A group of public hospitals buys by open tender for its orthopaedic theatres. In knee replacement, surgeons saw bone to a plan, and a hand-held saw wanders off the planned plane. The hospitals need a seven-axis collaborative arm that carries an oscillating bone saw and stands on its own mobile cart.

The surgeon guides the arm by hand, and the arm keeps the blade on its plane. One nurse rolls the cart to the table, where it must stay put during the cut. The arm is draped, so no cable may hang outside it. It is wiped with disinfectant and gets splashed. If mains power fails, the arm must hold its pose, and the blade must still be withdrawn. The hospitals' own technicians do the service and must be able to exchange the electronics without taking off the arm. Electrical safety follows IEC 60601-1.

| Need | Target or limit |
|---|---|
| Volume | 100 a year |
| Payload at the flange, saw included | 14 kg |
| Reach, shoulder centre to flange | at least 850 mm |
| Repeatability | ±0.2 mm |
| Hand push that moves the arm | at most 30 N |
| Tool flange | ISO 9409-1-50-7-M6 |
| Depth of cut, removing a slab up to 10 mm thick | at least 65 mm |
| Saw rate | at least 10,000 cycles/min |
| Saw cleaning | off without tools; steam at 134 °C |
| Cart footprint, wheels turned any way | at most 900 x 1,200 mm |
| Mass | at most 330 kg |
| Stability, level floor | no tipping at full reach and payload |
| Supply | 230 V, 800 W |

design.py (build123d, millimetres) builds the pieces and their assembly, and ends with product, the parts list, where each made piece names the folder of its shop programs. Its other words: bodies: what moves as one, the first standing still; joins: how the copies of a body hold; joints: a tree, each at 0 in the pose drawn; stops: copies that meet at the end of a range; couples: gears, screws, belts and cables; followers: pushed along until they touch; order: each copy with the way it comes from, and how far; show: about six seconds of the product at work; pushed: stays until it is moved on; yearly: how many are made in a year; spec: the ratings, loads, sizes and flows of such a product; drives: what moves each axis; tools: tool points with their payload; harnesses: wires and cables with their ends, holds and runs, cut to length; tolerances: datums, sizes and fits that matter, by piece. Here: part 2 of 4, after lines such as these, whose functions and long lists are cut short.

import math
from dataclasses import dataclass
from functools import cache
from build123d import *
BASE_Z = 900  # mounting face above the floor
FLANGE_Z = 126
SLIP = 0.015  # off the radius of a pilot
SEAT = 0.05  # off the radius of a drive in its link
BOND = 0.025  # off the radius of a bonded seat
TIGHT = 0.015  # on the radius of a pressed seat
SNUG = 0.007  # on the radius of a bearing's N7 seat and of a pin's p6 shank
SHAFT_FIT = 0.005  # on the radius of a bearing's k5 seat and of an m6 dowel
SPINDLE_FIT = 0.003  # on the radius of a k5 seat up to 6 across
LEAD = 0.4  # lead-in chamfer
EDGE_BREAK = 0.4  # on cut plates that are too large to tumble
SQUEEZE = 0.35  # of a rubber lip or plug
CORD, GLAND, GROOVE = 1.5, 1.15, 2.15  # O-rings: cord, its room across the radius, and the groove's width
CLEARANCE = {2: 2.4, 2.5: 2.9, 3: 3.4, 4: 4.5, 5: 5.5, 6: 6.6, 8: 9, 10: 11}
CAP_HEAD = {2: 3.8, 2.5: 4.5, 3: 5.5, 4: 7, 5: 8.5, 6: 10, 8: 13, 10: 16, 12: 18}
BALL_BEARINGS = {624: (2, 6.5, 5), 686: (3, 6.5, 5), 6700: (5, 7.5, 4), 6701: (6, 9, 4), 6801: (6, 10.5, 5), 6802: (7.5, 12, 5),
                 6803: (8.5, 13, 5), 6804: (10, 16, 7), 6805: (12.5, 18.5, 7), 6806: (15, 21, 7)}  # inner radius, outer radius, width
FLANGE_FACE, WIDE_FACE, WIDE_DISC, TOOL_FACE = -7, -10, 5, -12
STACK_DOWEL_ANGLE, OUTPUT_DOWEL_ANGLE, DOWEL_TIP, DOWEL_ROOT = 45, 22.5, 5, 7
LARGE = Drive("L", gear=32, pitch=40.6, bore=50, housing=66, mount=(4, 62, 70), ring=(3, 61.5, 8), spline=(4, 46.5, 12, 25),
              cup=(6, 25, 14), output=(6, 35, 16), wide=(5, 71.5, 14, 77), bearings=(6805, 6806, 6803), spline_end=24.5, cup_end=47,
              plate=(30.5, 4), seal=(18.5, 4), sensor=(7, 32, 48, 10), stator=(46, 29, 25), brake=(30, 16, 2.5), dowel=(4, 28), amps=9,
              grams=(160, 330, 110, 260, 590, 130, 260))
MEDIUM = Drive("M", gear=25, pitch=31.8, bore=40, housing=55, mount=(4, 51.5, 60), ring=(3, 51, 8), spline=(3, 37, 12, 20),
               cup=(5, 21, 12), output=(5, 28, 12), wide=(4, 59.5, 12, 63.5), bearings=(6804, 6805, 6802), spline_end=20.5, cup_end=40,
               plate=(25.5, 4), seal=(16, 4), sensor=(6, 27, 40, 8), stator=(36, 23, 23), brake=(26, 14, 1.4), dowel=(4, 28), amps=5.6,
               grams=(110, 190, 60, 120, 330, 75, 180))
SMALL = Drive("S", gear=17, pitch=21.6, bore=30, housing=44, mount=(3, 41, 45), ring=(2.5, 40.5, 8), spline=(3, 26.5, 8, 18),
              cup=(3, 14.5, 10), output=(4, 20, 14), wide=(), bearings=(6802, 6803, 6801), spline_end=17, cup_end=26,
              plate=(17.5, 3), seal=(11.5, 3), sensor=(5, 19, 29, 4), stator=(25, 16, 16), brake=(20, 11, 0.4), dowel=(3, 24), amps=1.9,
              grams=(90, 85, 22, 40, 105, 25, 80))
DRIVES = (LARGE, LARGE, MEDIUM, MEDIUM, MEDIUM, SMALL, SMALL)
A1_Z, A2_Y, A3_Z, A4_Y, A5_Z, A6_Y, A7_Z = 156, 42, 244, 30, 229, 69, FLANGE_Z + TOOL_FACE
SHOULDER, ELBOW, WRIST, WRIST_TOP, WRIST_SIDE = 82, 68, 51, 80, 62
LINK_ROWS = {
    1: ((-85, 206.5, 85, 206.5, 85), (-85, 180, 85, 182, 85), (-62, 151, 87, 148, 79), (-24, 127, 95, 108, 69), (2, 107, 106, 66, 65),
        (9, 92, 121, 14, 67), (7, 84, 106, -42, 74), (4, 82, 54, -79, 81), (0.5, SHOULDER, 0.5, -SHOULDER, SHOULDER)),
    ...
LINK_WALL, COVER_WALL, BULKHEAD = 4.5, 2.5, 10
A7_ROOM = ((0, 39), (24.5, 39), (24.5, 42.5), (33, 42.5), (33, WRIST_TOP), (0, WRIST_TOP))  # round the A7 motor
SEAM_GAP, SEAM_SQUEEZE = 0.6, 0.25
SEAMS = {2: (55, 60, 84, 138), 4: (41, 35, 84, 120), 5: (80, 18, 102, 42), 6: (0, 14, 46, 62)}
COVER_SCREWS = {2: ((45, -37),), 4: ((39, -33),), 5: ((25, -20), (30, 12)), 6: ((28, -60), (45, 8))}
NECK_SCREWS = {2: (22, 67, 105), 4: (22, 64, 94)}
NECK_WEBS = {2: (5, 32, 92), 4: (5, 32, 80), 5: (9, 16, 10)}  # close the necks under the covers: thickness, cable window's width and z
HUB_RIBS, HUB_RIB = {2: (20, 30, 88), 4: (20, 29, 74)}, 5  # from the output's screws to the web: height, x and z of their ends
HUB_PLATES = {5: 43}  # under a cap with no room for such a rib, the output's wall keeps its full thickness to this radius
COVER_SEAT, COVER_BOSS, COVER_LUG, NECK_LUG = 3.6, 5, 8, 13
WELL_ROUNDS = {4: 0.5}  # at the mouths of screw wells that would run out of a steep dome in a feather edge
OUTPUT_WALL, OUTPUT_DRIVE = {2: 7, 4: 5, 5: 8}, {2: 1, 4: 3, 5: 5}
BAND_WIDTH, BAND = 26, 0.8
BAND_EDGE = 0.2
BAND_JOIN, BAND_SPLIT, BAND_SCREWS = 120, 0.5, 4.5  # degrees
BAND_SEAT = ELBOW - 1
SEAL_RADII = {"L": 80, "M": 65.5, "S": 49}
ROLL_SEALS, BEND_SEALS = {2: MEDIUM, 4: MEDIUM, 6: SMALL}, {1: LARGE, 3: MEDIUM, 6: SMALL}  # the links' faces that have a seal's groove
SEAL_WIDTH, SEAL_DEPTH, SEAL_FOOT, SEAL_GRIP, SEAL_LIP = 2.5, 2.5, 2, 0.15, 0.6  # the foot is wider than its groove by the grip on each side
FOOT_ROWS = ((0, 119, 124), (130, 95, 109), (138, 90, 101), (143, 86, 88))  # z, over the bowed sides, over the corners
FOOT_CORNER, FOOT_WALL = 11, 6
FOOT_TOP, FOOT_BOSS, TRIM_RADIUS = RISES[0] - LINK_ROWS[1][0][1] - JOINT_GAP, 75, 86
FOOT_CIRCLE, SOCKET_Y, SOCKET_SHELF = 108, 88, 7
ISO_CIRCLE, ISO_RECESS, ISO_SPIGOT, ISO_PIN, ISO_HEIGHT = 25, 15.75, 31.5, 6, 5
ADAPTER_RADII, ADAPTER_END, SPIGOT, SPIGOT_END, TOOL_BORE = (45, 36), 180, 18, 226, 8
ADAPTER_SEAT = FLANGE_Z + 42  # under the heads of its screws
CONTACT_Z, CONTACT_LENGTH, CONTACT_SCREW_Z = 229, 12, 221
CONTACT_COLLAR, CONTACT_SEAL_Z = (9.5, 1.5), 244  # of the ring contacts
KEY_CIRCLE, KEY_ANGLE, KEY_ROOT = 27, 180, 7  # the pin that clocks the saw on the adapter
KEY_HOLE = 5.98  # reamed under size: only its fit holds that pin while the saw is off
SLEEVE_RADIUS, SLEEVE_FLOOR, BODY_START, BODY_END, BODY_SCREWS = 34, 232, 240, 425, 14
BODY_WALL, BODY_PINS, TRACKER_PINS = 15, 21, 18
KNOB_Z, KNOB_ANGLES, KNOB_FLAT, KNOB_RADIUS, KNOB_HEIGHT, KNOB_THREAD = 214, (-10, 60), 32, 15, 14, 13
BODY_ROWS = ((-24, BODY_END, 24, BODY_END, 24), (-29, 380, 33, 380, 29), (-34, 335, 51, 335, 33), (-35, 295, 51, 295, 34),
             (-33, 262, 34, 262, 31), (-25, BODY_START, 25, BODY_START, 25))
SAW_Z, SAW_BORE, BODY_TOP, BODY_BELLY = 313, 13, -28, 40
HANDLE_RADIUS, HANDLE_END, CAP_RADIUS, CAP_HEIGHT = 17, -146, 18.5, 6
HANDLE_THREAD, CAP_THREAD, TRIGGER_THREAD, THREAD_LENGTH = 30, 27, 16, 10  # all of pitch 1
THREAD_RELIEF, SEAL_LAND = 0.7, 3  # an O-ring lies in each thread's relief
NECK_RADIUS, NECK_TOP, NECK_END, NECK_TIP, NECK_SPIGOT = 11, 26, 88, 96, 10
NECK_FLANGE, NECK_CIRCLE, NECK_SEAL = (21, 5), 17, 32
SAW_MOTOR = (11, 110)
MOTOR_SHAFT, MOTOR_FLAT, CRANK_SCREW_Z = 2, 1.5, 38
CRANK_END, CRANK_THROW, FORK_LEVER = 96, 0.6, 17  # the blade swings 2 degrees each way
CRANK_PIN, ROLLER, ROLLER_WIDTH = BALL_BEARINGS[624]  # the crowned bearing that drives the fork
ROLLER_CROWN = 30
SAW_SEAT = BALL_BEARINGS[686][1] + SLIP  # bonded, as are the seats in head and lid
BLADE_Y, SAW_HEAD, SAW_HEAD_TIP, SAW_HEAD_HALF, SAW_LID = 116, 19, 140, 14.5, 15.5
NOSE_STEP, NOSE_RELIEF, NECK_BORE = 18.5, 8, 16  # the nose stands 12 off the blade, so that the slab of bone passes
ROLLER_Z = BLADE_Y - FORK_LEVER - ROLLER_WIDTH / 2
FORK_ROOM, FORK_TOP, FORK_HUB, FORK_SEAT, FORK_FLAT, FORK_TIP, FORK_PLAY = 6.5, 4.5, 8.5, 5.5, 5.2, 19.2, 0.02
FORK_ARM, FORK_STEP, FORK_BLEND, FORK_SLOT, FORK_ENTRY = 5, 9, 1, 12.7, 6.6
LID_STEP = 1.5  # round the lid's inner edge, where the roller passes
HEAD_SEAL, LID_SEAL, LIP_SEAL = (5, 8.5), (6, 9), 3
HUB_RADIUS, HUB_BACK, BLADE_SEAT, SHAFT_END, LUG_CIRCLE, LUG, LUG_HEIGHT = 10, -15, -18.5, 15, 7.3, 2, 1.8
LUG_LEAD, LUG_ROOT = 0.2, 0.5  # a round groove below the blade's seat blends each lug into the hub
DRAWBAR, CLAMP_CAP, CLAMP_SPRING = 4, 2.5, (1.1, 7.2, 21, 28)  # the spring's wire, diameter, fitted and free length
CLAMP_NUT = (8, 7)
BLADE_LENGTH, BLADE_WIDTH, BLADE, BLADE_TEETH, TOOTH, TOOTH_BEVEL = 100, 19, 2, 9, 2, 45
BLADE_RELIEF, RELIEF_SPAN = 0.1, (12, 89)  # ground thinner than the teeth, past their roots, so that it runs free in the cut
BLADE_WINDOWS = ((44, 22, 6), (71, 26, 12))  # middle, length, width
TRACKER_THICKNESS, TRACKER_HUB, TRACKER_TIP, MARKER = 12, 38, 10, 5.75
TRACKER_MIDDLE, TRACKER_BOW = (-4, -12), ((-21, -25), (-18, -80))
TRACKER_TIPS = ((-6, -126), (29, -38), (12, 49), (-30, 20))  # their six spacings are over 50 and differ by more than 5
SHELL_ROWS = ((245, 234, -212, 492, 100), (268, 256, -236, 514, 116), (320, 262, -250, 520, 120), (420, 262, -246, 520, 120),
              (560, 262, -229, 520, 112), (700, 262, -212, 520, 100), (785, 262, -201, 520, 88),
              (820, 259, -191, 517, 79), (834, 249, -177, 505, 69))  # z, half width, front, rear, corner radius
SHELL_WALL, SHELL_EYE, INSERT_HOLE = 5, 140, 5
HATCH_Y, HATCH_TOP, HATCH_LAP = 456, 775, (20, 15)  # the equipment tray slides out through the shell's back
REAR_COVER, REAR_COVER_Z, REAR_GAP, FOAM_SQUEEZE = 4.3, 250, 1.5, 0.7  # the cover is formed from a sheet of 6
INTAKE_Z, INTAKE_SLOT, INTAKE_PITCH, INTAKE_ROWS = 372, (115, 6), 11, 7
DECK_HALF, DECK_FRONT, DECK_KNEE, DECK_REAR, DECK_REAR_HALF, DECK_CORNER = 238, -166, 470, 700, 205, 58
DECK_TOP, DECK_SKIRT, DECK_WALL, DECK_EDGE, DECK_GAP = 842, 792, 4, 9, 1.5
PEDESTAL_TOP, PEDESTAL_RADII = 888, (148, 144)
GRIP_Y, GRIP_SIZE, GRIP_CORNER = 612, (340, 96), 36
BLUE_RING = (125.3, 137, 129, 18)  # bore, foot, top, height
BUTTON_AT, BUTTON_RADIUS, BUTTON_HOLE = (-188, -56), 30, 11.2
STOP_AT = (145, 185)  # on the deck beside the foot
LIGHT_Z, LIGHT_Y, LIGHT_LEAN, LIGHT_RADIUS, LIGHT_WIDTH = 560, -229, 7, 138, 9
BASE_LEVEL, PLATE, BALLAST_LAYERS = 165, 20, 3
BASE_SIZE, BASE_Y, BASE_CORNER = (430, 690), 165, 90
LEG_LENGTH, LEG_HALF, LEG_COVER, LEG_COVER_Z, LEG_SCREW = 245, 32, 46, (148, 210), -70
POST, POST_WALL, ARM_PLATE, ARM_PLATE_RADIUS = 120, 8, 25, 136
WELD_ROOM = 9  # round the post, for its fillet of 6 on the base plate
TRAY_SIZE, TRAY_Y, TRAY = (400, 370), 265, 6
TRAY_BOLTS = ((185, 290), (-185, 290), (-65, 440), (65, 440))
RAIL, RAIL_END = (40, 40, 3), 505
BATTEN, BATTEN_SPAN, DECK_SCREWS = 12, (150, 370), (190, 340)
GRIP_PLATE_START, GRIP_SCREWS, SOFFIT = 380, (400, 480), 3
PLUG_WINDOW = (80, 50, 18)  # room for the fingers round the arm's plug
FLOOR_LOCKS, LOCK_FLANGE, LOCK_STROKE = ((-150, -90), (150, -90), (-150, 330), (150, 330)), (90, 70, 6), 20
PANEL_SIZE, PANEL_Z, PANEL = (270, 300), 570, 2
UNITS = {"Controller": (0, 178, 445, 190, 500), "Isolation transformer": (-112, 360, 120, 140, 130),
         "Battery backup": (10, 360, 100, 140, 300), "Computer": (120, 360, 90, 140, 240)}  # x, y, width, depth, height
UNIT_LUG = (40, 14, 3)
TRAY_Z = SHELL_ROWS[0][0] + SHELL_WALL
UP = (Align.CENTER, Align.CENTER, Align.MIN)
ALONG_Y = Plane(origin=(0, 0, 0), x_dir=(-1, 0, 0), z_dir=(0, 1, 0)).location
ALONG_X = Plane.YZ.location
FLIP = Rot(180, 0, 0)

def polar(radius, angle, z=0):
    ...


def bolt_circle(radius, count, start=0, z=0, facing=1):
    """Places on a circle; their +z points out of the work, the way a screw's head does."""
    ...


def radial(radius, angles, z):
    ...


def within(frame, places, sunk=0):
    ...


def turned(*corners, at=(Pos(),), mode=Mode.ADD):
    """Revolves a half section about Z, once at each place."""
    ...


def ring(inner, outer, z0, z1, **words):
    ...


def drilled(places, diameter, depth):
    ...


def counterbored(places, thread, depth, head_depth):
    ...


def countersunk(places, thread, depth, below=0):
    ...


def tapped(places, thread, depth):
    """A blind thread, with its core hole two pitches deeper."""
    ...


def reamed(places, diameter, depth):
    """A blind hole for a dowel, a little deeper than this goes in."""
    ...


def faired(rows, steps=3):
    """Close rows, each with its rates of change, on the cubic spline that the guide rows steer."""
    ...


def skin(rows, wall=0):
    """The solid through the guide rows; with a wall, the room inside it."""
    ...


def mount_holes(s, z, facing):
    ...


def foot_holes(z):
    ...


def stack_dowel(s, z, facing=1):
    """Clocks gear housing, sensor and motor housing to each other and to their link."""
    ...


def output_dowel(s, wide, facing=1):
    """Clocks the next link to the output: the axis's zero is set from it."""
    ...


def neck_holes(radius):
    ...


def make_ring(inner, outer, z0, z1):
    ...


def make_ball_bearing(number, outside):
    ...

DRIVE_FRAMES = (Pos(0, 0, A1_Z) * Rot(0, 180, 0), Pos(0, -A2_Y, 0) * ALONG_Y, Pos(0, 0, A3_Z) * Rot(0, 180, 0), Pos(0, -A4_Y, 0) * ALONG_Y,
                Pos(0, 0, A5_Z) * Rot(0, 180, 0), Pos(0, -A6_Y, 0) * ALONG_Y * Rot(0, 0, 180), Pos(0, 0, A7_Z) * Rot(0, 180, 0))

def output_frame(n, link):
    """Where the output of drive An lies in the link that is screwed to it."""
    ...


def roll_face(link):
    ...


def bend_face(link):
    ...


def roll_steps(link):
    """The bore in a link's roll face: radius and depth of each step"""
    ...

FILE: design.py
def bend_steps(link):
    """The bore in a link's bend face: radius and depth of each step"""
    face = LINK_ROWS[link][-1][0]
    s, offset = {1: (LARGE, A2_Y), 2: (LARGE, A2_Y), 3: (MEDIUM, A4_Y), 4: (MEDIUM, A4_Y)}.get(link, (SMALL, A6_Y))
    if link in OUTPUT_WALL:
        seat = offset - FLANGE_FACE - face
        relief = {2: ((75, 16), (71, 32)), 4: ((61, 20),), 5: ()}[link]
        return *relief, (s.housing + 0.7, seat - 1.5), (s.bore + 3 + SEAT, seat), (s.output[1] - 1.1 * s.output[0], seat + OUTPUT_WALL[link])
    seat = s.seat - offset - face
    relief = {1: ((75, seat - 4),), 3: ((61, seat - 4),), 6: ()}[link]
    return *relief, (s.housing, seat), (s.recess + 0.5, seat + BULKHEAD)


def stepped_bore(face, steps, stock=0, mode=Mode.SUBTRACT):
    """Cuts a stepped bore into a face; with stock, the cored hole that it is machined from."""
    depths = [-stock - 1, *(depth - stock for _, depth in steps[:-1]), steps[-1][1] + stock + 2]
    corners = [(radius - stock, -depth) for k, (radius, _) in enumerate(steps) for depth in depths[k:k + 2]]
    turned((0, -depths[0]), *corners, (0, -depths[-1]), at=[face], mode=mode)


def seal_groove(s, face):
    ring(SEAL_RADII[s.tag] - SEAL_WIDTH, SEAL_RADII[s.tag], -SEAL_DEPTH, 1, at=[face], mode=Mode.SUBTRACT)


def boss_level(link):
    """The y of the machined faces under a cover."""
    return LINK_ROWS[link][-1][0] + bend_steps(link)[-1][1] if link in OUTPUT_WALL else SEAMS[link][0] + 1


def cover_screws(link):
    """Where the cover bears on the link's bosses."""
    spots = [(x, boss_level(link), z) for x, z in COVER_SCREWS[link]] + ([NECK_SCREWS[link]] if link in NECK_SCREWS else [])
    return [Pos(side * x, y, z) * ALONG_Y for x, y, z in spots for side in (-1, 1)]


def lug_depth(place):
    return NECK_LUG if place.position.Z > ELBOW else COVER_LUG


def cover_lug(place, reach, rise):
    """A boss under a cover screw, drawn out to the link's wall."""
    with BuildPart() as lug:
        with BuildSketch(place * Pos(0, 0, rise)):
            with Locations((math.copysign(reach / 2, -place.position.X), 0)):
                SlotCenterToCenter(reach, 2 * COVER_BOSS)
        extrude(amount=-lug_depth(place) - rise)
    return lug.part


def beyond_seam(link, gap=0):
    y0, z0, y1, z1 = SEAMS[link]
    with BuildPart() as beyond:
        with BuildSketch(Plane.YZ):
            with BuildLine():
                arc = TangentArc((y0 + gap, z0), (y1 + gap, z1 - gap), tangent=(0, 1))
                Polyline(arc @ 1, (150, z1 - gap), (150, -110), (y0 + gap, -110), arc @ 0)
            make_face()
        extrude(amount=100, both=True)
    return beyond.part


def neck_web(link):
    """A wall along the cover's seam, which makes the neck a closed box."""
    thickness, width, z = NECK_WEBS[link]
    with BuildPart() as web:
        add(beyond_seam(link, -thickness))
        with BuildSketch(Plane.XZ):
            with Locations((0, z)):
                RectangleRounded(width, 80, 6, align=(Align.CENTER, Align.MIN))
        extrude(amount=-150, mode=Mode.SUBTRACT)
    return web.part


def link_room(link):
    """The hollow of a link, between the walls that carry its two joints."""
    rows = LINK_ROWS[link]
    with BuildPart() as room:
        add(skin(rows, LINK_WALL))
        ring(0, rows[0][4] + 6, -roll_steps(link)[-1][1], 5, at=[roll_face(link)], mode=Mode.SUBTRACT)
        ring(0, rows[-1][4] + 2, -bend_steps(link)[-1][1], 5, at=[bend_face(link)], mode=Mode.SUBTRACT)
        if link in SEAMS:
            add([cover_lug(place, 30, 30) for place in cover_screws(link)], mode=Mode.SUBTRACT)
        if link in NECK_WEBS:
            add(neck_web(link), mode=Mode.SUBTRACT)
    return room.part


def output_pad(link):
    """Radius of the face under the screws of a bend axis's output."""
    thread, circle, _ = DRIVES[OUTPUT_DRIVE[link]].output
    return circle + thread + 1


def hub_rib(link):
    """A horseshoe round the output's screws, which leads their tilting moment into the neck."""
    (height, x, z), radius = HUB_RIBS[link], output_pad(link) - 0.3 + HUB_RIB / 2
    with BuildPart() as rib:
        with BuildSketch(Plane.XZ):
            with BuildLine():
                ThreePointArc((-radius, 0), (0, -radius), (radius, 0))
                for side in (-1, 1):
                    TangentArc((side * radius, 0), (side * x, z), tangent=(0, 1))
                offset(amount=HUB_RIB / 2)
            make_face()
        extrude(amount=-SEAMS[link][0] - height)
    return rib.part


def cover_opening(link):
    with BuildPart() as opening:
        add(beyond_seam(link))
        add([cover_lug(place, 0.5, 0) for place in cover_screws(link)], mode=Mode.SUBTRACT)
        if link in OUTPUT_WALL:
            ring(0, HUB_PLATES.get(link, output_pad(link)), 0, boss_level(link), at=[ALONG_Y], mode=Mode.SUBTRACT)
        if link in HUB_RIBS:
            add(hub_rib(link), mode=Mode.SUBTRACT)
    return opening.part


def make_link(link):
    roll, bend = roll_steps(link), bend_steps(link)
    with BuildPart() as casting:
        add(skin(LINK_ROWS[link]))
        stepped_bore(roll_face(link), roll)
        stepped_bore(bend_face(link), bend)
        add(link_room(link), mode=Mode.SUBTRACT)
        for seals, face in ((ROLL_SEALS, roll_face(link)), (BEND_SEALS, bend_face(link))):
            if link in seals:
                seal_groove(seals[link], face)
        if link in SEAMS:
            add(cover_opening(link), mode=Mode.SUBTRACT)
            for place in cover_screws(link):
                tapped([place], 3, lug_depth(place) + 0.5)
        if link in (1, 3, 5):
            thread, circle, length, _ = DRIVES[link - 1].wide
            tapped(within(roll_face(link), bolt_circle(circle, 12, 15, -roll[0][1])), thread, length - WIDE_DISC + 1.3)
            reamed(within(output_frame(link, link), output_dowel(DRIVES[link - 1], True)), DRIVES[link - 1].dowel[0], DOWEL_ROOT)
        if link in (1, 3, 6):
            s = DRIVES[min(link, 5)]
            drilled(within(bend_face(link), mount_holes(s, -bend[-2][1], 1)), s.mount[0], BULKHEAD)
            drilled(within(DRIVE_FRAMES[min(link, 5)], stack_dowel(s, s.seat, -1)), s.dowel[0] + 2 * SLIP, BULKHEAD)
        if link in OUTPUT_WALL:
            s = DRIVES[OUTPUT_DRIVE[link]]
            thread, circle, _ = s.output
            drilled(within(output_frame(OUTPUT_DRIVE[link] + 1, link), output_dowel(s, False)), s.dowel[0] + 2 * SLIP, OUTPUT_WALL[link])
            drilled(within(bend_face(link), bolt_circle(circle, 8, 0, -bend[-2][1])), CLEARANCE[thread], OUTPUT_WALL[link])
        if link in (2, 4):
            ring(BAND_SEAT, ELBOW + 5, -BAND_WIDTH - 0.2, 1, at=[roll_face(link)], mode=Mode.SUBTRACT)
            countersunk(within(DRIVE_FRAMES[link], neck_holes(BAND_SEAT + 0.3)), 5, 13, below=0.8)
            tapped(within(roll_face(link), band_screws(BAND_SEAT + 0.3)), 3, 6.3)
        if link == 6:
            tapped(within(roll_face(link), mount_holes(SMALL, -roll[-2][1], 1)), 3, 8)
            reamed(within(DRIVE_FRAMES[6], stack_dowel(SMALL, SMALL.seat, -1)), SMALL.dowel[0] + 2 * SLIP, DOWEL_TIP)
            turned(*A7_ROOM, mode=Mode.SUBTRACT)
    return casting.part


def make_link_cover(link):
    places = cover_screws(link)
    with BuildPart() as room:
        add(skin(LINK_ROWS[link], COVER_WALL))
        ring(0, COVER_BOSS - 0.3, 0, 90, at=places, mode=Mode.SUBTRACT)
    with BuildPart() as cover:
        add(skin(LINK_ROWS[link]))
        add(beyond_seam(link, SEAM_GAP), mode=Mode.INTERSECT)
        add(room.part, mode=Mode.SUBTRACT)
        counterbored(within(Pos(), places, -90), 3, 90, 90 - COVER_SEAT)
        if link in WELL_ROUNDS:
            fillet(cover.edges(Select.LAST).filter_by(GeomType.BSPLINE), WELL_ROUNDS[link])
    return cover.part


def make_link_gasket(link):
    """A bead on the cover's rim, cured against its own link with shims under the bosses."""
    with BuildPart() as gasket:
        add(skin(LINK_ROWS[link]))
        add(beyond_seam(link, -SEAM_SQUEEZE), mode=Mode.INTERSECT)
        add(beyond_seam(link, SEAM_GAP), mode=Mode.SUBTRACT)
        add(skin(LINK_ROWS[link], COVER_WALL), mode=Mode.SUBTRACT)
    return gasket.part


def band_screws(radius):
    return radial(radius, [BAND_JOIN + half + side * BAND_SCREWS for half in (0, 180) for side in (-1, 1)], -BAND_WIDTH / 2)


def make_trim_band():
    """One of the two halves that hide a neck's radial screws."""
    with BuildPart() as band:
        with BuildSketch(Plane.XZ.rotated((0, 0, BAND_JOIN + BAND_SPLIT))):
            with Locations((BAND_SEAT, 0)):
                Rectangle(BAND, BAND_WIDTH, align=(Align.MIN, Align.MAX))
            chamfer(vertices().group_by(Axis.X)[-1], BAND_EDGE)
        revolve(axis=Axis.Z, revolution_arc=180 - 2 * BAND_SPLIT)
        drilled(band_screws(BAND_SEAT + 1), CLEARANCE[3], 2)
    return band.part


# ================================================================ foot
def foot_outline(z, side, corner):
    """Four bowed sides between four round corners."""
    with BuildSketch(Plane.XY.offset(z)) as outline:
        with BuildLine():
            for a in range(45, 405, 90):
                ThreePointArc(polar(corner, a - FOOT_CORNER), polar(corner, a), polar(corner, a + FOOT_CORNER))
                ThreePointArc(polar(corner, a + FOOT_CORNER), polar(side, a + 45), polar(corner, a + 90 - FOOT_CORNER))
        make_face()
    return outline.sketch


FOOT_SEAT = A1_Z - LARGE.seat
FOOT_STEPS = ((LARGE.housing, FOOT_TOP - FOOT_SEAT), (LARGE.recess + 0.5, FOOT_TOP - FOOT_SEAT + BULKHEAD))
FOOT_BOLTS, FOOT_PINS = bolt_circle(FOOT_CIRCLE, 4, 45, 0, -1), bolt_circle(FOOT_CIRCLE, 2, 0, 0, -1)


def foot_room():
    (z0, side0, corner0), (z1, side1, corner1) = FOOT_ROWS[:2]
    with BuildPart() as room:
        loft([foot_outline(z0, side0 - FOOT_WALL, corner0 - FOOT_WALL), foot_outline(z1, side1 - FOOT_WALL, corner1 - FOOT_WALL)])
        ring(0, LARGE.housing + FOOT_WALL, FOOT_SEAT - BULKHEAD, FOOT_TOP, mode=Mode.SUBTRACT)
        ring(0, 12, -28, 0, at=FOOT_BOLTS, mode=Mode.SUBTRACT)
        ring(0, 9, -12, 0, at=FOOT_PINS, mode=Mode.SUBTRACT)
        with Locations((0, SOCKET_Y + 12, 0)):
            Box(40, 60, SOCKET_SHELF, align=UP, mode=Mode.SUBTRACT)
    return room.part


def make_foot():
    with BuildPart() as foot:
        loft([foot_outline(*row) for row in FOOT_ROWS], ruled=True)
        ring(0, FOOT_BOSS - BOND, FOOT_ROWS[-1][0], FOOT_TOP)
        add(foot_room(), mode=Mode.SUBTRACT)
        stepped_bore(Pos(0, 0, FOOT_TOP), FOOT_STEPS)
        drilled(within(DRIVE_FRAMES[0], foot_holes(LARGE.seat + BULKHEAD)), CLEARANCE[4], BULKHEAD)
        drilled(within(DRIVE_FRAMES[0], stack_dowel(LARGE, LARGE.seat, -1)), LARGE.dowel[0] + 2 * SLIP, BULKHEAD)
        tapped(FOOT_BOLTS, 10, 18)
        drilled(FOOT_PINS, 6, 12)
        drilled([Pos(0, SOCKET_Y, 0) * FLIP], 20, SOCKET_SHELF)  # M20 x 1.5
    return foot.part


def make_foot_trim_ring():
    z0 = FOOT_ROWS[-1][0]
    with BuildPart() as trim:
        turned((FOOT_BOSS, z0, LEAD), (TRIM_RADIUS, z0, LEAD), (TRIM_RADIUS, FOOT_TOP, 1), (FOOT_BOSS, FOOT_TOP))
        seal_groove(LARGE, Pos(0, 0, FOOT_TOP))
    return trim.part


def make_foot_socket():
    with BuildPart() as socket:
        turned((0, 10), (10, 10), (10, 0), (13.5, 0), (13.5, -4), (11.5, -4), (11.5, -20), (0, -20))
    return socket.part


def make_flange_socket():
    with BuildPart() as socket:
        turned((0, 6), (SMALL.tube - 1 - BOND, 6), (SMALL.tube - 1 - BOND, 0), (7, 0), (7, -2), (6, -2), (6, -5), (0, -5))
    return socket.part


# ================================================================ saw
HANDPIECE = Pos(0, 0, SAW_Z) * ALONG_Y  # z from the handle toward the blade
BLADE_AXIS = Pos(0, BLADE_Y, SAW_Z) * ALONG_X  # x along the blade
ISO_CLOCK = 270
CONTACT_SCREW = radial(SPIGOT, [180], CONTACT_SCREW_Z)
KEY_PIN = bolt_circle(KEY_CIRCLE, 1, KEY_ANGLE, ADAPTER_END)
FORK_SCREW = radial(FORK_FLAT + 3, [180], 0)
BLADE_LUGS = bolt_circle(LUG_CIRCLE, 4, 45, BLADE_SEAT)
NECK_SET_SCREWS = [side * Pos(NECK_END - BLADE_Y + 4, 0, SAW_HEAD_HALF) for side in (Rot(), FLIP)]


def make_tool_adapter():
    """Mates with the ISO 9409-1-50-7-M6 flange."""
    rim = FLANGE_Z - ISO_HEIGHT + 0.5
    pin, *screws = bolt_circle(ISO_CIRCLE, 8, ISO_CLOCK, ADAPTER_END)
    with BuildPart() as adapter:
        turned((TOOL_BORE, FLANGE_Z), (ISO_SPIGOT + SEAT, FLANGE_Z), (ISO_SPIGOT + SEAT, rim, LEAD), (ADAPTER_RADII[0], rim, LEAD), (ADAPTER_RADII[0], rim + 10),
               (ADAPTER_RADII[1], ADAPTER_END, 1), (SPIGOT - SLIP, ADAPTER_END), (SPIGOT - SLIP, SPIGOT_END, 1), (TOOL_BORE, SPIGOT_END))
        counterbored(screws[::2], 6, ADAPTER_END - FLANGE_Z, ADAPTER_END - ADAPTER_SEAT)
        turned((0, 0), (ISO_PIN / 2, 0), (ISO_PIN / 2, 8), (0, 9.8), at=[pin * Pos(0, 0, FLANGE_Z - ADAPTER_END)], mode=Mode.SUBTRACT)
        drilled(radial(SPIGOT, KNOB_ANGLES, KNOB_Z), 6, SPIGOT - TOOL_BORE + 1)
        reamed(KEY_PIN, KEY_HOLE, KEY_ROOT)
        drilled(CONTACT_SCREW, 4, SPIGOT - TOOL_BORE + 1)
    return adapter.part


def make_coupling_sleeve():
    recess, floor = CONTACT_COLLAR[0] + 0.3, BODY_START - CONTACT_COLLAR[1]
    with BuildPart() as sleeve:
        turned((SPIGOT, ADAPTER_END, 1), (SLEEVE_RADIUS, ADAPTER_END, 1), (SLEEVE_RADIUS, BODY_START, 8), (recess, BODY_START), (recess, floor),
               (TOOL_BORE, floor), (TOOL_BORE, SLEEVE_FLOOR), (SPIGOT, SLEEVE_FLOOR))
        drilled(bolt_circle(BODY_SCREWS, 4, 45, BODY_START), CLEARANCE[4], BODY_START - SLEEVE_FLOOR)
        reamed(bolt_circle(BODY_PINS, 2, 0, BODY_START), 4 + 2 * SLIP, DOWEL_TIP)
        reamed([KEY_PIN[0] * FLIP], ISO_PIN + 2 * SLIP, KEY_ROOT)
        drilled(radial(SLEEVE_RADIUS, KNOB_ANGLES, KNOB_Z), 16, SLEEVE_RADIUS - KNOB_FLAT)
        drilled(radial(SLEEVE_RADIUS, KNOB_ANGLES, KNOB_Z), CLEARANCE[6], SLEEVE_RADIUS - SPIGOT + 1)
    return sleeve.part


def make_ring_contacts():
    """Its collar is trapped between sleeve and body."""
    with BuildPart() as insert:
        turned((0, CONTACT_Z), (TOOL_BORE - BOND, CONTACT_Z, LEAD), (TOOL_BORE - BOND, BODY_START + BODY_WALL, LEAD), (0, BODY_START + BODY_WALL))
        ring(0, CONTACT_COLLAR[0], BODY_START - CONTACT_COLLAR[1], BODY_START)
        ring(TOOL_BORE - GLAND, TOOL_BORE, CONTACT_SEAL_Z, CONTACT_SEAL_Z + GROOVE, mode=Mode.SUBTRACT)
    return insert.part


def make_o_ring(bore):
    with BuildPart() as seal:
        Torus((bore + CORD) / 2, CORD / 2)
    return seal.part


def make_locking_knob():
    """A knurled head and its M6 stud, in one piece."""
    tip = TOOL_BORE + 1 - KNOB_FLAT
    with BuildPart() as knob:
        turned((0, tip), (3, tip, 0.7), (3, 0), (7.5, 0), (7.5, 3), (KNOB_RADIUS, 5), (KNOB_RADIUS, KNOB_HEIGHT, 2), (0, KNOB_HEIGHT))
    return knob.part


def saw_body_room():
    with BuildPart() as room:
        add(skin(BODY_ROWS, LINK_WALL))
        ring(0, 60, BODY_START + BODY_WALL, BODY_END - BODY_WALL, mode=Mode.INTERSECT)
        for y0, y1 in ((-60, BODY_TOP + THREAD_LENGTH + 2), (NECK_TOP + 2, 60)):
            ring(0, NECK_FLANGE[0] + 4 if y0 > 0 else HANDLE_RADIUS + 4, y0, y1, at=[HANDPIECE], mode=Mode.SUBTRACT)
    return room.part


def tracker_screws(z):
    return bolt_circle(14, 2, 90, z)


def neck_flange_screws(z):
    return bolt_circle(NECK_CIRCLE, 4, 45, z)


def seal_land(thread):
    """Radius of the plain bore ahead of a thread, on which its O-ring seals."""
    return thread / 2 - THREAD_RELIEF + GLAND


def make_saw_body():
    land, seat = seal_land(HANDLE_THREAD), NECK_FLANGE[0] + 0.3
    with BuildPart() as body:
        add(skin(BODY_ROWS))
        add(saw_body_room(), mode=Mode.SUBTRACT)
        turned((0, -60), (HANDLE_RADIUS + 0.3, -60), (HANDLE_RADIUS + 0.3, BODY_TOP), (land, BODY_TOP, LEAD), (land, BODY_TOP + SEAL_LAND),
               (HANDLE_THREAD / 2, BODY_TOP + SEAL_LAND), (HANDLE_THREAD / 2, 0), (SAW_BORE, 0), (SAW_BORE, BODY_BELLY, 1), (seat, BODY_BELLY), (seat, 60), (0, 60),
               at=[HANDPIECE], mode=Mode.SUBTRACT)
        tapped(within(HANDPIECE, neck_flange_screws(BODY_BELLY)), 3, 8)
        reamed(within(HANDPIECE, bolt_circle(NECK_CIRCLE, 1, 90, BODY_BELLY)), 3, DOWEL_ROOT)
        turned((0, BODY_START), (TOOL_BORE + LEAD, BODY_START), (TOOL_BORE, BODY_START + LEAD), (TOOL_BORE, BODY_START + BODY_WALL), (0, BODY_START + BODY_WALL), mode=Mode.SUBTRACT)
        tapped(bolt_circle(BODY_SCREWS, 4, 45, BODY_START, -1), 4, 9.5)
        tapped(tracker_screws(BODY_END), 5, 9)
        reamed(bolt_circle(BODY_PINS, 2, 0, BODY_START, -1) + bolt_circle(TRACKER_PINS, 2, 0, BODY_END), 4, DOWEL_ROOT)
    return body.part


def make_saw_handle():
    land, male, female, tip = seal_land(CAP_THREAD), HANDLE_THREAD / 2, CAP_THREAD / 2, BODY_TOP + THREAD_LENGTH
    with BuildPart() as handle:
        turned((land, HANDLE_END, LEAD), (HANDLE_RADIUS, HANDLE_END), (HANDLE_RADIUS, BODY_TOP), (male, BODY_TOP), (male, tip, 0.7), (SAW_BORE, tip),
               (SAW_BORE, HANDLE_END + THREAD_LENGTH + 2), (female, HANDLE_END + THREAD_LENGTH + 2), (female, HANDLE_END + SEAL_LAND), (land, HANDLE_END + SEAL_LAND))
        ring(male - THREAD_RELIEF, male, BODY_TOP, BODY_TOP + GROOVE, mode=Mode.SUBTRACT)
    return handle.part


def make_handle_cap():
    male, bore, top, tip = CAP_THREAD / 2, TRIGGER_THREAD / 2, HANDLE_END - CAP_HEIGHT, HANDLE_END + THREAD_LENGTH
    with BuildPart() as cap:
        turned((bore, top), (CAP_RADIUS, top, 2), (CAP_RADIUS, HANDLE_END, LEAD), (male, HANDLE_END), (male, tip, 0.7), (bore, tip))
        ring(male - THREAD_RELIEF, male, HANDLE_END, HANDLE_END + GROOVE, mode=Mode.SUBTRACT)
    return cap.part


def make_trigger():
    """A sealed button under the surgeon's thumb"""
    with BuildPart() as button:
        turned((0, 2.5), (6, 2.5, 0.5), (6, 1.5), (10, 1.5, 0.5), (10, 0), (TRIGGER_THREAD / 2, 0), (TRIGGER_THREAD / 2, -12), (7, -12), (7, -22), (0, -22))
    return button.part


def make_saw_neck():
    rim, back = NECK_FLANGE[0], BODY_BELLY + NECK_FLANGE[1]
    with BuildPart() as neck:
        turned((7, NECK_TOP), (SAW_BORE - SLIP, NECK_TOP, LEAD), (SAW_BORE - SLIP, BODY_BELLY), (rim, BODY_BELLY, LEAD), (rim, back, LEAD), (NECK_RADIUS, back, 2),
               (NECK_RADIUS, NECK_END), (NECK_SPIGOT + 2 * TIGHT, NECK_END), (NECK_SPIGOT + 2 * TIGHT, NECK_TIP, LEAD), (SAW_SEAT, NECK_TIP, LEAD),
               (SAW_SEAT, NECK_TIP - 6), (5.75, NECK_TIP - 6), (5.75, NECK_TOP + 10), (6.5, NECK_TOP + 10), (6.5, NECK_TOP + 7), (7, NECK_TOP + 7))  # M14 x 1
        ring(SAW_BORE - GLAND, SAW_BORE, NECK_SEAL, NECK_SEAL + GROOVE, mode=Mode.SUBTRACT)
        drilled(neck_flange_screws(back), CLEARANCE[3], NECK_FLANGE[1])
        drilled(bolt_circle(NECK_CIRCLE, 1, 90, back), 3 + 2 * SLIP, NECK_FLANGE[1])
    return neck.part


def make_saw_motor():
    radius, length = SAW_MOTOR
    with BuildPart() as motor:
        turned((0, NECK_TOP - length), (radius, NECK_TOP - length), (radius, NECK_TOP), (7, NECK_TOP), (7, NECK_TOP + 5), (2.03, NECK_TOP + 5),
               (2.03, NECK_TOP - 5), (6.1, NECK_TOP - 5), (6.1, NECK_TOP - 55), (0, NECK_TOP - 55))
    return motor.part


def make_saw_rotor():
    with BuildPart() as rotor:
        ring(0, 6, NECK_TOP - 54.9, NECK_TOP - 5.1)
        ring(0, MOTOR_SHAFT - 0.01, NECK_TOP - 6, NECK_TOP + 17)
        with Locations((MOTOR_FLAT, 0, NECK_TOP + 8)):
            Box(2, 4, 10, align=(Align.MIN, Align.CENTER, Align.MIN), mode=Mode.SUBTRACT)
    return rotor.part


def make_saw_crank():
    start = NECK_TOP + 7
    with BuildPart() as crank:
        turned((MOTOR_SHAFT, start), (5, start, LEAD), (5, NECK_TIP - 7), (4, NECK_TIP - 6), (3 + SPINDLE_FIT, NECK_TIP - 6),
               (3 + SPINDLE_FIT, CRANK_END), (0, CRANK_END), (0, start + 12.6), (1.9, start + 11.5), (1.9, start + 11), (MOTOR_SHAFT, start + 11))
        turned((0, CRANK_END), (CRANK_PIN + 0.2, CRANK_END), (CRANK_PIN + 0.2, ROLLER_Z), (CRANK_PIN + SPINDLE_FIT, ROLLER_Z),
               (CRANK_PIN + SPINDLE_FIT, ROLLER_Z + ROLLER_WIDTH, 0.1), (0, ROLLER_Z + ROLLER_WIDTH), at=[Pos(CRANK_THROW, 0)])
        drilled(radial(5, [0], CRANK_SCREW_Z), 3, 4)
    return crank.part


def make_roller():
    """The drive bearing's outer ring, crowned so that the fork can swing on it."""
    with BuildPart() as roller:
        add(make_ball_bearing(624, outside=True))
        with BuildSketch(Plane.XZ):
            Rectangle(ROLLER, ROLLER_WIDTH, align=Align.MIN)
            with Locations((ROLLER - ROLLER_CROWN, ROLLER_WIDTH / 2)):
                Circle(ROLLER_CROWN - 0.001, mode=Mode.INTERSECT)
        revolve(axis=Axis.Z, mode=Mode.INTERSECT)
    return roller.part

def head_seats():
    """From the fork's room outward: the bearing's seat, bored through so that an anvil reaches the fork, and the lip seal's seat"""
    seat, floor = BALL_BEARINGS[6700][1] + SLIP, SAW_HEAD_HALF - LIP_SEAL
    return [(seat, FORK_ROOM), (seat, floor, LEAD), (HEAD_SEAL[1], floor), (HEAD_SEAL[1], SAW_HEAD_HALF)]


def lid_seats():
    """From the fork's room outward: the bearing's seat, a shoulder, and the lip seal's seat"""
    _, outer, width = BALL_BEARINGS[6701]
    shoulder, floor = -FORK_ROOM - width, LIP_SEAL - SAW_HEAD_HALF
    return [(outer + SLIP, -FORK_ROOM, LEAD), (outer + SLIP, shoulder), (outer - 1, shoulder), (outer - 1, floor), (LID_SEAL[1], floor), (LID_SEAL[1], -SAW_HEAD_HALF)]


def make_saw_head():
    top = NECK_END - BLADE_Y
    with BuildPart() as head:
        with BuildSketch() as outline:
            corners = ((top, NECK_SPIGOT + 2.5), (-5, SAW_HEAD + 3), (SAW_HEAD_TIP - BLADE_Y + 6, 7))
            Polygon(*[(x, -y) for x, y in corners], *corners[::-1], align=None)
            fillet(outline.vertices().group_by(Axis.X)[1], SAW_HEAD)
            fillet(outline.vertices().group_by(Axis.X)[-1], 6)
        extrude(amount=SAW_HEAD_HALF, both=True)
        turned((0, -SAW_HEAD_HALF), (SAW_LID, -SAW_HEAD_HALF), (SAW_LID, FORK_ROOM), *head_seats(), (0, SAW_HEAD_HALF), mode=Mode.SUBTRACT)
        ring(0, NECK_SPIGOT, top, top + NECK_BORE, at=[ALONG_X], mode=Mode.SUBTRACT)
        with Locations((NOSE_STEP, 0, -SAW_HEAD_HALF)):
            Box(SAW_HEAD, 2 * SAW_HEAD, NOSE_RELIEF, align=(Align.MIN, Align.CENTER, Align.MIN), mode=Mode.SUBTRACT)
        drilled(NECK_SET_SCREWS, 3, SAW_HEAD_HALF - NECK_SPIGOT + 1)
    return head.part


def make_saw_lid():
    with BuildPart() as lid:
        turned((SAW_LID + 2 * TIGHT, -SAW_HEAD_HALF), (SAW_LID + 2 * TIGHT, -FORK_ROOM - LID_STEP, LEAD), (SAW_LID - LID_STEP, -FORK_ROOM - LID_STEP),
               (SAW_LID - LID_STEP, -FORK_ROOM), *lid_seats())
    return lid.part


def make_lip_seal(shaft, outer):
    with BuildPart() as seal:
        turned((shaft + 1, 0), (outer, 0), (outer, LIP_SEAL), (shaft - SQUEEZE, LIP_SEAL), (shaft - SQUEEZE, LIP_SEAL - 0.5))
    return seal.part


def fork_outline():
    with BuildSketch() as outline:
        Circle(FORK_HUB)
        Rectangle(FORK_TIP, 2 * FORK_HUB, align=(Align.MAX, Align.CENTER))
    return outline.sketch


def fork_slot(stock=0):
    with BuildSketch() as slot:
        with Locations((-FORK_SLOT, 0)):
            RectangleRounded(10, 2 * (ROLLER + FORK_PLAY - stock), 1.6, align=(Align.MAX, Align.CENTER))
    return slot.sketch


def make_saw_fork():
    with BuildPart() as fork:
        extrude(Pos(0, 0, FORK_TOP) * fork_outline(), 0.5 - FORK_ROOM - FORK_TOP)
        extrude(fork_slot(), FORK_ROOM, both=True, mode=Mode.SUBTRACT)
        ring(0, 6.9, -FORK_ROOM, 0)  # bears on the inner ring of the lid's bearing
        with BuildSketch(Plane.XZ):  # the arms reach into the neck's bore
            with Locations([(-FORK_STEP, side * (FORK_ARM + FORK_ROOM) / 2) for side in (-1, 1)]):
                RectangleRounded(FORK_TIP, FORK_ROOM, FORK_BLEND, align=(Align.MAX, Align.CENTER))
        extrude(amount=FORK_TIP, both=True, mode=Mode.SUBTRACT)
        drilled([Pos(0, 0, FORK_TOP)], 2 * FORK_SEAT, FORK_TOP + FORK_ROOM)
        drilled(radial(FORK_SLOT, [180], 0), 3, FORK_SLOT - FORK_FLAT + 1)
    return fork.part


def make_blade_shaft():
    """Hollow for the drawbar and its spring, with the blade's hub and its lugs in one piece."""
    wide, seat, narrow, bore = LID_SEAL[0] + SHAFT_FIT, FORK_SEAT + TIGHT, HEAD_SEAL[0] + SHAFT_FIT, DRAWBAR / 2 + 0.05
    pocket, floor = CLAMP_SPRING[1] / 2 + 0.15, SHAFT_END - CLAMP_SPRING[2]
    with BuildPart() as shaft:
        turned((bore, BLADE_SEAT), (HUB_RADIUS, BLADE_SEAT, LEAD), (HUB_RADIUS, HUB_BACK, LEAD), (wide, HUB_BACK), (wide, -FORK_ROOM), (seat, -FORK_ROOM),
               (seat, FORK_ROOM, 0.1), (narrow, FORK_ROOM), (narrow, SHAFT_END, 0.3), (pocket, SHAFT_END), (pocket, floor), (bore, floor))
        with Locations(*BLADE_LUGS):
            Torus(LUG / 2 + LUG_ROOT, LUG_ROOT, mode=Mode.SUBTRACT)
        turned((0, -LUG_HEIGHT), (LUG / 2, -LUG_HEIGHT, LUG_LEAD), (LUG / 2, 0), (0, 0), at=BLADE_LUGS)
        with Locations((-FORK_FLAT, 0, 0)):
            Box(1, 6, 5, align=(Align.MAX, Align.CENTER, Align.CENTER), mode=Mode.SUBTRACT)
    return shaft.part


def make_blade_clamp():
    """The spring draws its cap onto the blade and the nut locks it; with the nut slack, a thumb lifts it."""
    face, tip = BLADE_SEAT - BLADE, SHAFT_END + CLAMP_NUT[1]
    with BuildPart() as drawbar:
        turned((0, face - CLAMP_CAP), (HUB_RADIUS, face - CLAMP_CAP, 1), (HUB_RADIUS, face, LEAD), (DRAWBAR / 2, face), (DRAWBAR / 2, tip, 0.5), (0, tip))
    return drawbar.part


def make_clamp_nut():
    """Knurled."""
    radius, top = CLAMP_NUT[0], SHAFT_END + CLAMP_NUT[1]
    with BuildPart() as nut:
        turned((DRAWBAR / 2, SHAFT_END), (radius, SHAFT_END, LEAD), (radius, top, 1), (DRAWBAR / 2, top))
    return nut.part


def make_clamp_spring():
    wire, outer, fitted, _ = CLAMP_SPRING
    return make_ring(outer / 2 - wire, outer / 2, 0, fitted)


def blade_outline():
    half, tip = BLADE_WIDTH / 2, BLADE_LENGTH - BLADE_WIDTH / 2
    teeth = [(tip - TOOTH * (k % 2), half - half * k / BLADE_TEETH) for k in range(2 * BLADE_TEETH + 1)]
    with BuildSketch() as outline:
        with BuildLine():
            Polyline((0, half), *teeth, (0, -half))
            ThreePointArc((0, -half), (-half, 0), (0, half))
        make_face()
        SlotCenterPoint((-half, 0), (0, 0), DRAWBAR + 0.3, mode=Mode.SUBTRACT)
        for x, length, width in BLADE_WINDOWS:
            with Locations((x, 0)):
                SlotOverall(length, width, mode=Mode.SUBTRACT)
    return outline.sketch


def make_saw_blade():
    tip, run = BLADE_LENGTH - BLADE_WIDTH / 2, BLADE / 2 / math.tan(math.radians(TOOTH_BEVEL))
    with BuildPart() as blade:
        extrude(blade_outline(), BLADE, dir=(0, 0, 1))
        drilled(bolt_circle(LUG_CIRCLE, 4, 45, BLADE), LUG + 0.1, BLADE)
        with BuildSketch(Plane.XZ):
            for z in (0, BLADE):
                Polygon((tip, BLADE / 2), (tip, z), (tip - run, z), align=None)
                with Locations((sum(RELIEF_SPAN) / 2, z)):
                    Rectangle(RELIEF_SPAN[1] - RELIEF_SPAN[0], 2 * BLADE_RELIEF)
        extrude(amount=BLADE_WIDTH, both=True, mode=Mode.SUBTRACT)
    return blade.part


def make_tool_tracker():
    with BuildPart() as tracker:
        with BuildSketch() as outline:
            with Locations(TRACKER_MIDDLE):
                Circle(TRACKER_HUB)
            SlotArc(Edge.make_three_point_arc(*TRACKER_BOW, TRACKER_TIPS[0]), 2 * TRACKER_TIP)
            for tip in TRACKER_TIPS[1:]:
                SlotCenterPoint((Vector(tip) + TRACKER_MIDDLE) / 2, tip, 2 * TRACKER_TIP)
            fillet(outline.vertices().filter_by(lambda v: math.dist((v.X, v.Y), TRACKER_MIDDLE) < TRACKER_HUB + 1), 4.5)
        extrude(amount=TRACKER_THICKNESS)
        counterbored(tracker_screws(TRACKER_THICKNESS), 5, TRACKER_THICKNESS, 5.5)
        drilled(bolt_circle(TRACKER_PINS, 2, 0, TRACKER_THICKNESS), 4 + 2 * SLIP, TRACKER_THICKNESS)
        drilled([Pos(x, y, TRACKER_THICKNESS) for x, y in TRACKER_TIPS], 3, TRACKER_THICKNESS)
    return tracker.part


def make_marker():
    with BuildPart() as marker:
        turned((0, -5), (1.5, -5), (1.5, 0), (3, 0), (3, 2), (0, 2))
        with Locations((0, 0, MARKER + 0.5)):
            Sphere(MARKER)
    return marker.part


# ================================================================ cart
LEGS = [Pos(x * (BASE_SIZE[0] / 2 - BASE_CORNER), BASE_Y + y * (BASE_SIZE[1] / 2 - BASE_CORNER)) * Rot(0, 0, math.degrees(math.atan2(y, x)))
        * Pos(LEG_LENGTH, 0) for x, y in ((1, 1), (-1, 1), (-1, -1), (1, -1))]
LIGHT = Pos(0, LIGHT_Y, LIGHT_Z) * Rot(90 - LIGHT_LEAN, 0, 0)
REAR = Pos(0, SHELL_ROWS[4][3] + REAR_GAP + REAR_COVER, PANEL_Z) * ALONG_Y
PANEL_SCREWS = [Pos(x * (PANEL_SIZE[0] / 2 - 9), y * (PANEL_SIZE[1] / 2 - 30), PANEL) for x in (-1, 1) for y in (-1, 1)]
SWITCH_AT, PORT_AT, INLET_AT, FAN_AT, RELEASE_AT = Pos(65, 90), Pos(65, 20), Pos(60, -80), Pos(-48, 62), Pos(-48, -35)
FAN, FAN_DEPTH, FAN_SCREWS = 120, 38, 52.5
PANEL_EARTH, FRAME_EARTH, TERMINAL = Pos(10, -80, PANEL), Pos(32, POST / 2, 790) * ALONG_Y, 0.8
RAIL_Z = DECK_TOP - DECK_WALL - BATTEN - RAIL[1] / 2
RAIL_BOLTS = (-35, 35)


def base_outline(grown=0):
    with BuildSketch() as outline:
        with Locations((0, BASE_Y)):
            RectangleRounded(BASE_SIZE[0] + 2 * grown, BASE_SIZE[1] + 2 * grown, BASE_CORNER + grown)
    return outline.sketch


def lock_screws(z):
    return [Pos(x * (LOCK_FLANGE[0] / 2 - 10), y * (LOCK_FLANGE[1] / 2 - 9), z) * FLIP for x in (-1, 1) for y in (-1, 1)]


def base_plate_outline():
    with BuildSketch() as outline:
        add(base_outline())
        with Locations([leg * Pos(-LEG_LENGTH / 2, 0) for leg in LEGS]):
            SlotCenterToCenter(LEG_LENGTH, 2 * LEG_HALF)
    return outline.sketch


def make_base_plate():
    with BuildPart() as plate:
        extrude(base_plate_outline(), PLATE)
        chamfer(plate.edges().filter_by(Plane.XY), EDGE_BREAK)
        drilled([leg * Pos(0, 0, PLATE) for leg in LEGS] + [Pos(0, 0, PLATE)], 13, PLATE)  # castor screws, and the post's vent
        drilled([leg * Pos(LEG_SCREW, 0, PLATE) for leg in LEGS], CLEARANCE[4], PLATE)
        drilled([Pos(*lock) * place for lock in FLOOR_LOCKS for place in lock_screws(0)], 8, PLATE)
    return plate.part


def make_ballast_plate():
    with BuildPart() as plate:
        with BuildSketch():
            add(base_outline())
            RectangleRounded(POST + 2 * WELD_ROOM, POST + 2 * WELD_ROOM, 2 * POST_WALL + WELD_ROOM, mode=Mode.SUBTRACT)
            with Locations((0, TRAY_Y)):
                RectangleRounded(220, 260, 30, mode=Mode.SUBTRACT)
        extrude(amount=PLATE)
        drilled([Pos(x, y, PLATE) for x, y in TRAY_BOLTS], 8, PLATE)
    return plate.part


def make_post():
    with BuildPart() as post:
        with BuildSketch(Plane.XY.offset(BASE_LEVEL + PLATE)):
            RectangleRounded(POST, POST, 2 * POST_WALL)
            RectangleRounded(POST - 2 * POST_WALL, POST - 2 * POST_WALL, POST_WALL, mode=Mode.SUBTRACT)
        extrude(amount=BASE_Z - ARM_PLATE - BASE_LEVEL - PLATE)
        drilled([side * Pos(0, y) for side in radial(POST / 2, (0, 180), RAIL_Z) for y in RAIL_BOLTS], 8, POST_WALL)
        drilled([FRAME_EARTH], 4, POST_WALL)
    return post.part


def plug_window():
    with BuildSketch() as window:
        with Locations((0, SOCKET_Y)):
            RectangleRounded(*PLUG_WINDOW)
    return window.sketch


def make_arm_plate():
    step, bottom = PEDESTAL_TOP - DECK_WALL - BASE_Z, -ARM_PLATE
    with BuildPart() as plate:
        turned((0, bottom), (ARM_PLATE_RADIUS, bottom), (ARM_PLATE_RADIUS, step), (BLUE_RING[0] - 0.5, step), (BLUE_RING[0] - 0.5, 0), (0, 0))
        drilled([place * FLIP for place in FOOT_BOLTS], CLEARANCE[10], ARM_PLATE)
        drilled([place * FLIP for place in FOOT_PINS], 6, ARM_PLATE)
        extrude(plug_window(), -ARM_PLATE, mode=Mode.SUBTRACT)
    return plate.part


def make_deck_rail(side):
    width, height, wall = RAIL
    with BuildPart() as rail:
        with BuildSketch(Plane.XZ.offset(POST / 2)):
            RectangleRounded(width, height, 2 * wall)
            RectangleRounded(width - 2 * wall, height - 2 * wall, wall, mode=Mode.SUBTRACT)
        extrude(amount=-RAIL_END - POST / 2)
        for places, thread, across in (([Pos(side * width / 2, y, 0) * Rot(0, 90 * side, 0) for y in RAIL_BOLTS], 8, width),
                                       ([Pos(0, y, -height / 2) * FLIP for y in DECK_SCREWS + GRIP_SCREWS], 5, height)):
            drilled(places, CLEARANCE[thread], across)
            drilled(places, CAP_HEAD[thread] + 1, wall)
        bolt = polar(FOOT_CIRCLE, 45)  # the foot's rear screw and its key pass here
        drilled([Pos(side * (bolt.X - (POST + width) / 2), bolt.Y, height / 2)], CAP_HEAD[10] + 1, height)
    return rail.part


def make_deck_batten():
    with BuildPart() as batten:
        with Locations((0, BATTEN_SPAN[0], 0)):
            Box(RAIL[0], BATTEN_SPAN[1] - BATTEN_SPAN[0], BATTEN, align=(Align.CENTER, Align.MIN, Align.MIN))
        drilled([Pos(0, y, BATTEN) for y in DECK_SCREWS], 5, BATTEN)
    return batten.part


def make_grip_plate():
    """Lies under the deck all round the hand hole, and leads the handle's loads into the rails"""
    half = POST / 2 + RAIL[0]
    with BuildPart() as plate:
        with BuildSketch():
            add(deck_outline(0, DECK_EDGE + 4))
            Polygon((-half, GRIP_PLATE_START), (half, GRIP_PLATE_START), (half + DECK_HALF, DECK_REAR), (-half - DECK_HALF, DECK_REAR), align=None, mode=Mode.INTERSECT)
            add(grip_outline(0), mode=Mode.SUBTRACT)
        extrude(amount=BATTEN, dir=(0, 0, 1))
        drilled([Pos(side * (POST + RAIL[0]) / 2, y, BATTEN) for side in (-1, 1) for y in GRIP_SCREWS], 5, BATTEN)
    return plate.part


def make_rail_plug():
    width, height, wall = RAIL
    with BuildPart() as plug:
        for inset, length in ((0, -4), (wall, 12)):
            with BuildSketch(Plane.XZ):
                RectangleRounded(width - 2 * inset, height - 2 * inset, 2 * wall - inset)
            extrude(amount=length)
    return plug.part


def make_diamond_pin(length, head, radius=3):
    """Locates across x only."""
    with BuildPart() as pin:
        with BuildSketch():
            Circle(radius)
            Polygon((0.73 * radius, 0), (0, 1.5 * radius), (-0.73 * radius, 0), (0, -1.5 * radius), align=None, mode=Mode.INTERSECT)
        extrude(amount=head)
        ring(0, radius + SNUG, head, length)
    return pin.part


def controller_screws():
    _, _, width, depth, _ = UNITS["Controller"]
    return [Pos(x * (width / 2 - 35), y * (depth / 2 - 20), 0) * FLIP for x in (-1, 1) for y in (-1, 1)]


def lug_screws(name):
    return [Pos(0, side * (UNITS[name][3] + UNIT_LUG[1]) / 2, UNIT_LUG[2]) for side in (-1, 1)]


def tray_screws():
    """In the tray's frame: the controller's screws from below, and the other units' from above."""
    return (within(Pos(*UNITS["Controller"][:2]), controller_screws()),
            [place for name in list(UNITS)[1:] for place in within(Pos(*UNITS[name][:2], TRAY), lug_screws(name))])


def make_equipment_tray():
    below, above = tray_screws()
    with BuildPart() as tray:
        with BuildSketch():
            with Locations((0, TRAY_Y)):
                Rectangle(*TRAY_SIZE)
            fillet(vertices().group_by(Axis.Y)[-1], 60)
        extrude(amount=TRAY)
        drilled([Pos(x, y, TRAY) for x, y in TRAY_BOLTS], CLEARANCE[8], TRAY)
        countersunk(below, 5, TRAY)
        drilled(within(Pos(), above, UNIT_LUG[2]), 5, TRAY)
    return tray.part


def make_unit(name):
    with BuildPart() as unit:
        Box(*UNITS[name][2:], align=UP)
        fillet(unit.edges().filter_by(Axis.Z), 6)
        if name == "Controller":
            drilled(controller_screws(), 5, 10)
        else:
            Box(UNIT_LUG[0], UNITS[name][3] + 2 * UNIT_LUG[1], UNIT_LUG[2], align=UP)
            drilled(lug_screws(name), CLEARANCE[5], UNIT_LUG[2])
    return unit.part


@cache
def shell_form(wall=0):
    sections = []
    for (z, half, front, rear, corner), (dz, *rates) in faired(SHELL_ROWS):
        side, ahead, behind = (wall * math.hypot(1, rate / dz) for rate in rates[:3])
        with BuildSketch(Plane.XY.offset(z)) as outline:
            with Locations((0, (front + ahead + rear - behind) / 2)):
                RectangleRounded(2 * (half - side), rear - behind - front - ahead, corner - side)
        sections.append(outline.sketch)
    with BuildPart() as form:
        loft(sections)
        if wall > 0:
            ring(0, 800, SHELL_ROWS[0][0] + wall, SHELL_ROWS[-1][0] - wall, mode=Mode.INTERSECT)
    return form.part


def deck_outline(z, inset=0):
    corners = ((DECK_HALF, DECK_FRONT), (DECK_HALF, DECK_KNEE), (DECK_REAR_HALF, DECK_REAR))
    with BuildSketch(Plane.XY.offset(z)) as outline:
        Polygon(*corners, *[(-x, y) for x, y in corners[::-1]], align=None)
        fillet(outline.vertices(), DECK_CORNER)
        if inset:
            offset(amount=-inset)
    return outline.sketch


def shell_back(y, z0, z1):
    """All that lies behind y, between two heights."""
    return Pos(0, y, z0) * Solid.make_box(600, 120, z1 - z0, Plane((-300, 0, 0)))


def rear_cover_screws():
    """On the shell's skin: three in each rear corner, and two over the hatch."""
    rows, y = list(faired(SHELL_ROWS)), HATCH_Y - HATCH_LAP[0] / 2
    places = [Pos(side * PANEL_SIZE[0] / 2, SHELL_ROWS[4][3], HATCH_TOP + HATCH_LAP[1] / 2) * ALONG_Y for side in (-1, 1)]
    for (z, half, _, rear, corner), (dz, *_, rate) in rows[8:17:4]:
        sine = (y - rear + corner) / corner
        cosine = math.sqrt(1 - sine * sine)
        places += [Plane((side * (half - corner + corner * cosine), y, z), z_dir=(side * cosine, sine, rate / dz * (cosine + sine - 1))).location for side in (-1, 1)]
    return places


def make_cart_shell():
    with BuildPart() as shell:
        add(shell_form())
        add(shell_form(SHELL_WALL), mode=Mode.SUBTRACT)
        extrude(deck_outline(DECK_SKIRT - 1, -DECK_GAP), 60, mode=Mode.SUBTRACT)
        ring(0, LIGHT_RADIUS + 0.2, -25, 15, at=[LIGHT], mode=Mode.SUBTRACT)
        add(shell_back(HATCH_Y, 0, HATCH_TOP), mode=Mode.SUBTRACT)
        drilled(within(Pos(), rear_cover_screws(), -1), INSERT_HOLE, 10)
        drilled([Pos(0, 0, TRAY_Z)], 2 * SHELL_EYE, SHELL_WALL)
        drilled([Pos(x, y, TRAY_Z) for x, y in TRAY_BOLTS], CLEARANCE[10], SHELL_WALL)
    return shell.part


def rear_cover_openings():
    with BuildSketch(REAR) as openings:
        RectangleRounded(PANEL_SIZE[0] - 40, PANEL_SIZE[1] - 40, 15)
        with Locations((0, INTAKE_Z - PANEL_Z)):
            with GridLocations(INTAKE_SLOT[0] + 12, INTAKE_PITCH, 2, INTAKE_ROWS):
                SlotOverall(*INTAKE_SLOT)
    return openings.sketch


def make_rear_cover():
    """Laps over the hatch; the cooling air comes in low down"""
    with BuildPart() as cover:
        add(shell_form(-REAR_GAP - REAR_COVER))
        add(shell_back(HATCH_Y - HATCH_LAP[0], REAR_COVER_Z, HATCH_TOP + HATCH_LAP[1]), mode=Mode.INTERSECT)
        add(shell_form(-REAR_GAP), mode=Mode.SUBTRACT)
        extrude(rear_cover_openings(), 10, both=True, mode=Mode.SUBTRACT)
        drilled(within(REAR, PANEL_SCREWS), INSERT_HOLE, 10)
        drilled(within(Pos(), rear_cover_screws(), -10), CLEARANCE[4] + 1, 10)
    return cover.part


def make_rear_gasket():
    with BuildPart() as gasket:
        add(shell_form(-REAR_GAP))
        add(shell_back(HATCH_Y - HATCH_LAP[0] + 1, REAR_COVER_Z + 1, HATCH_TOP + HATCH_LAP[1] - 1), mode=Mode.INTERSECT)
        add(shell_form(FOAM_SQUEEZE), mode=Mode.SUBTRACT)
        add(shell_back(HATCH_Y - 1, 0, HATCH_TOP + 1), mode=Mode.SUBTRACT)
        drilled(within(Pos(), rear_cover_screws(), -5), INSERT_HOLE + 1, 10)
    return gasket.part


def deck_form(wall=0):
    """The deck as a solid; with a wall, the tool that it is formed over."""
    top, draft = DECK_TOP - wall, math.tan(math.radians(3))
    with BuildPart() as form:
        loft([deck_outline(DECK_SKIRT, wall), deck_outline(top, wall + draft * (top - DECK_SKIRT))], ruled=True)
        fillet(form.edges().group_by(Axis.Z)[-1], DECK_EDGE - wall)
        turned((0, top), (PEDESTAL_RADII[0] - wall, top), (PEDESTAL_RADII[1] - wall, PEDESTAL_TOP - wall), (0, PEDESTAL_TOP - wall))
        foot, crown = form.edges().filter_by(lambda edge: edge.is_closed).sort_by(Axis.Z)
        fillet(foot, 4 + wall)
        fillet(form.edges().sort_by(Axis.Z)[-1], 7 - wall)
    return form.part


def grip_outline(z, grown=0):
    with BuildSketch(Plane.XY.offset(z)) as outline:
        with Locations((0, GRIP_Y)):
            RectangleRounded(GRIP_SIZE[0] + 2 * grown, GRIP_SIZE[1] + 2 * grown, GRIP_CORNER + grown)
    return outline.sketch


def make_deck():
    with BuildPart() as deck:
        add(deck_form())
        add(deck_form(DECK_WALL), mode=Mode.SUBTRACT)
        extrude(grip_outline(DECK_TOP), -DECK_WALL, mode=Mode.SUBTRACT)
        drilled([Pos(0, 0, PEDESTAL_TOP)], 2 * BLUE_RING[0], DECK_WALL)
        drilled([Pos(*BUTTON_AT, DECK_TOP), Pos(*STOP_AT, DECK_TOP)], 2 * BUTTON_HOLE, DECK_WALL)
    return deck.part
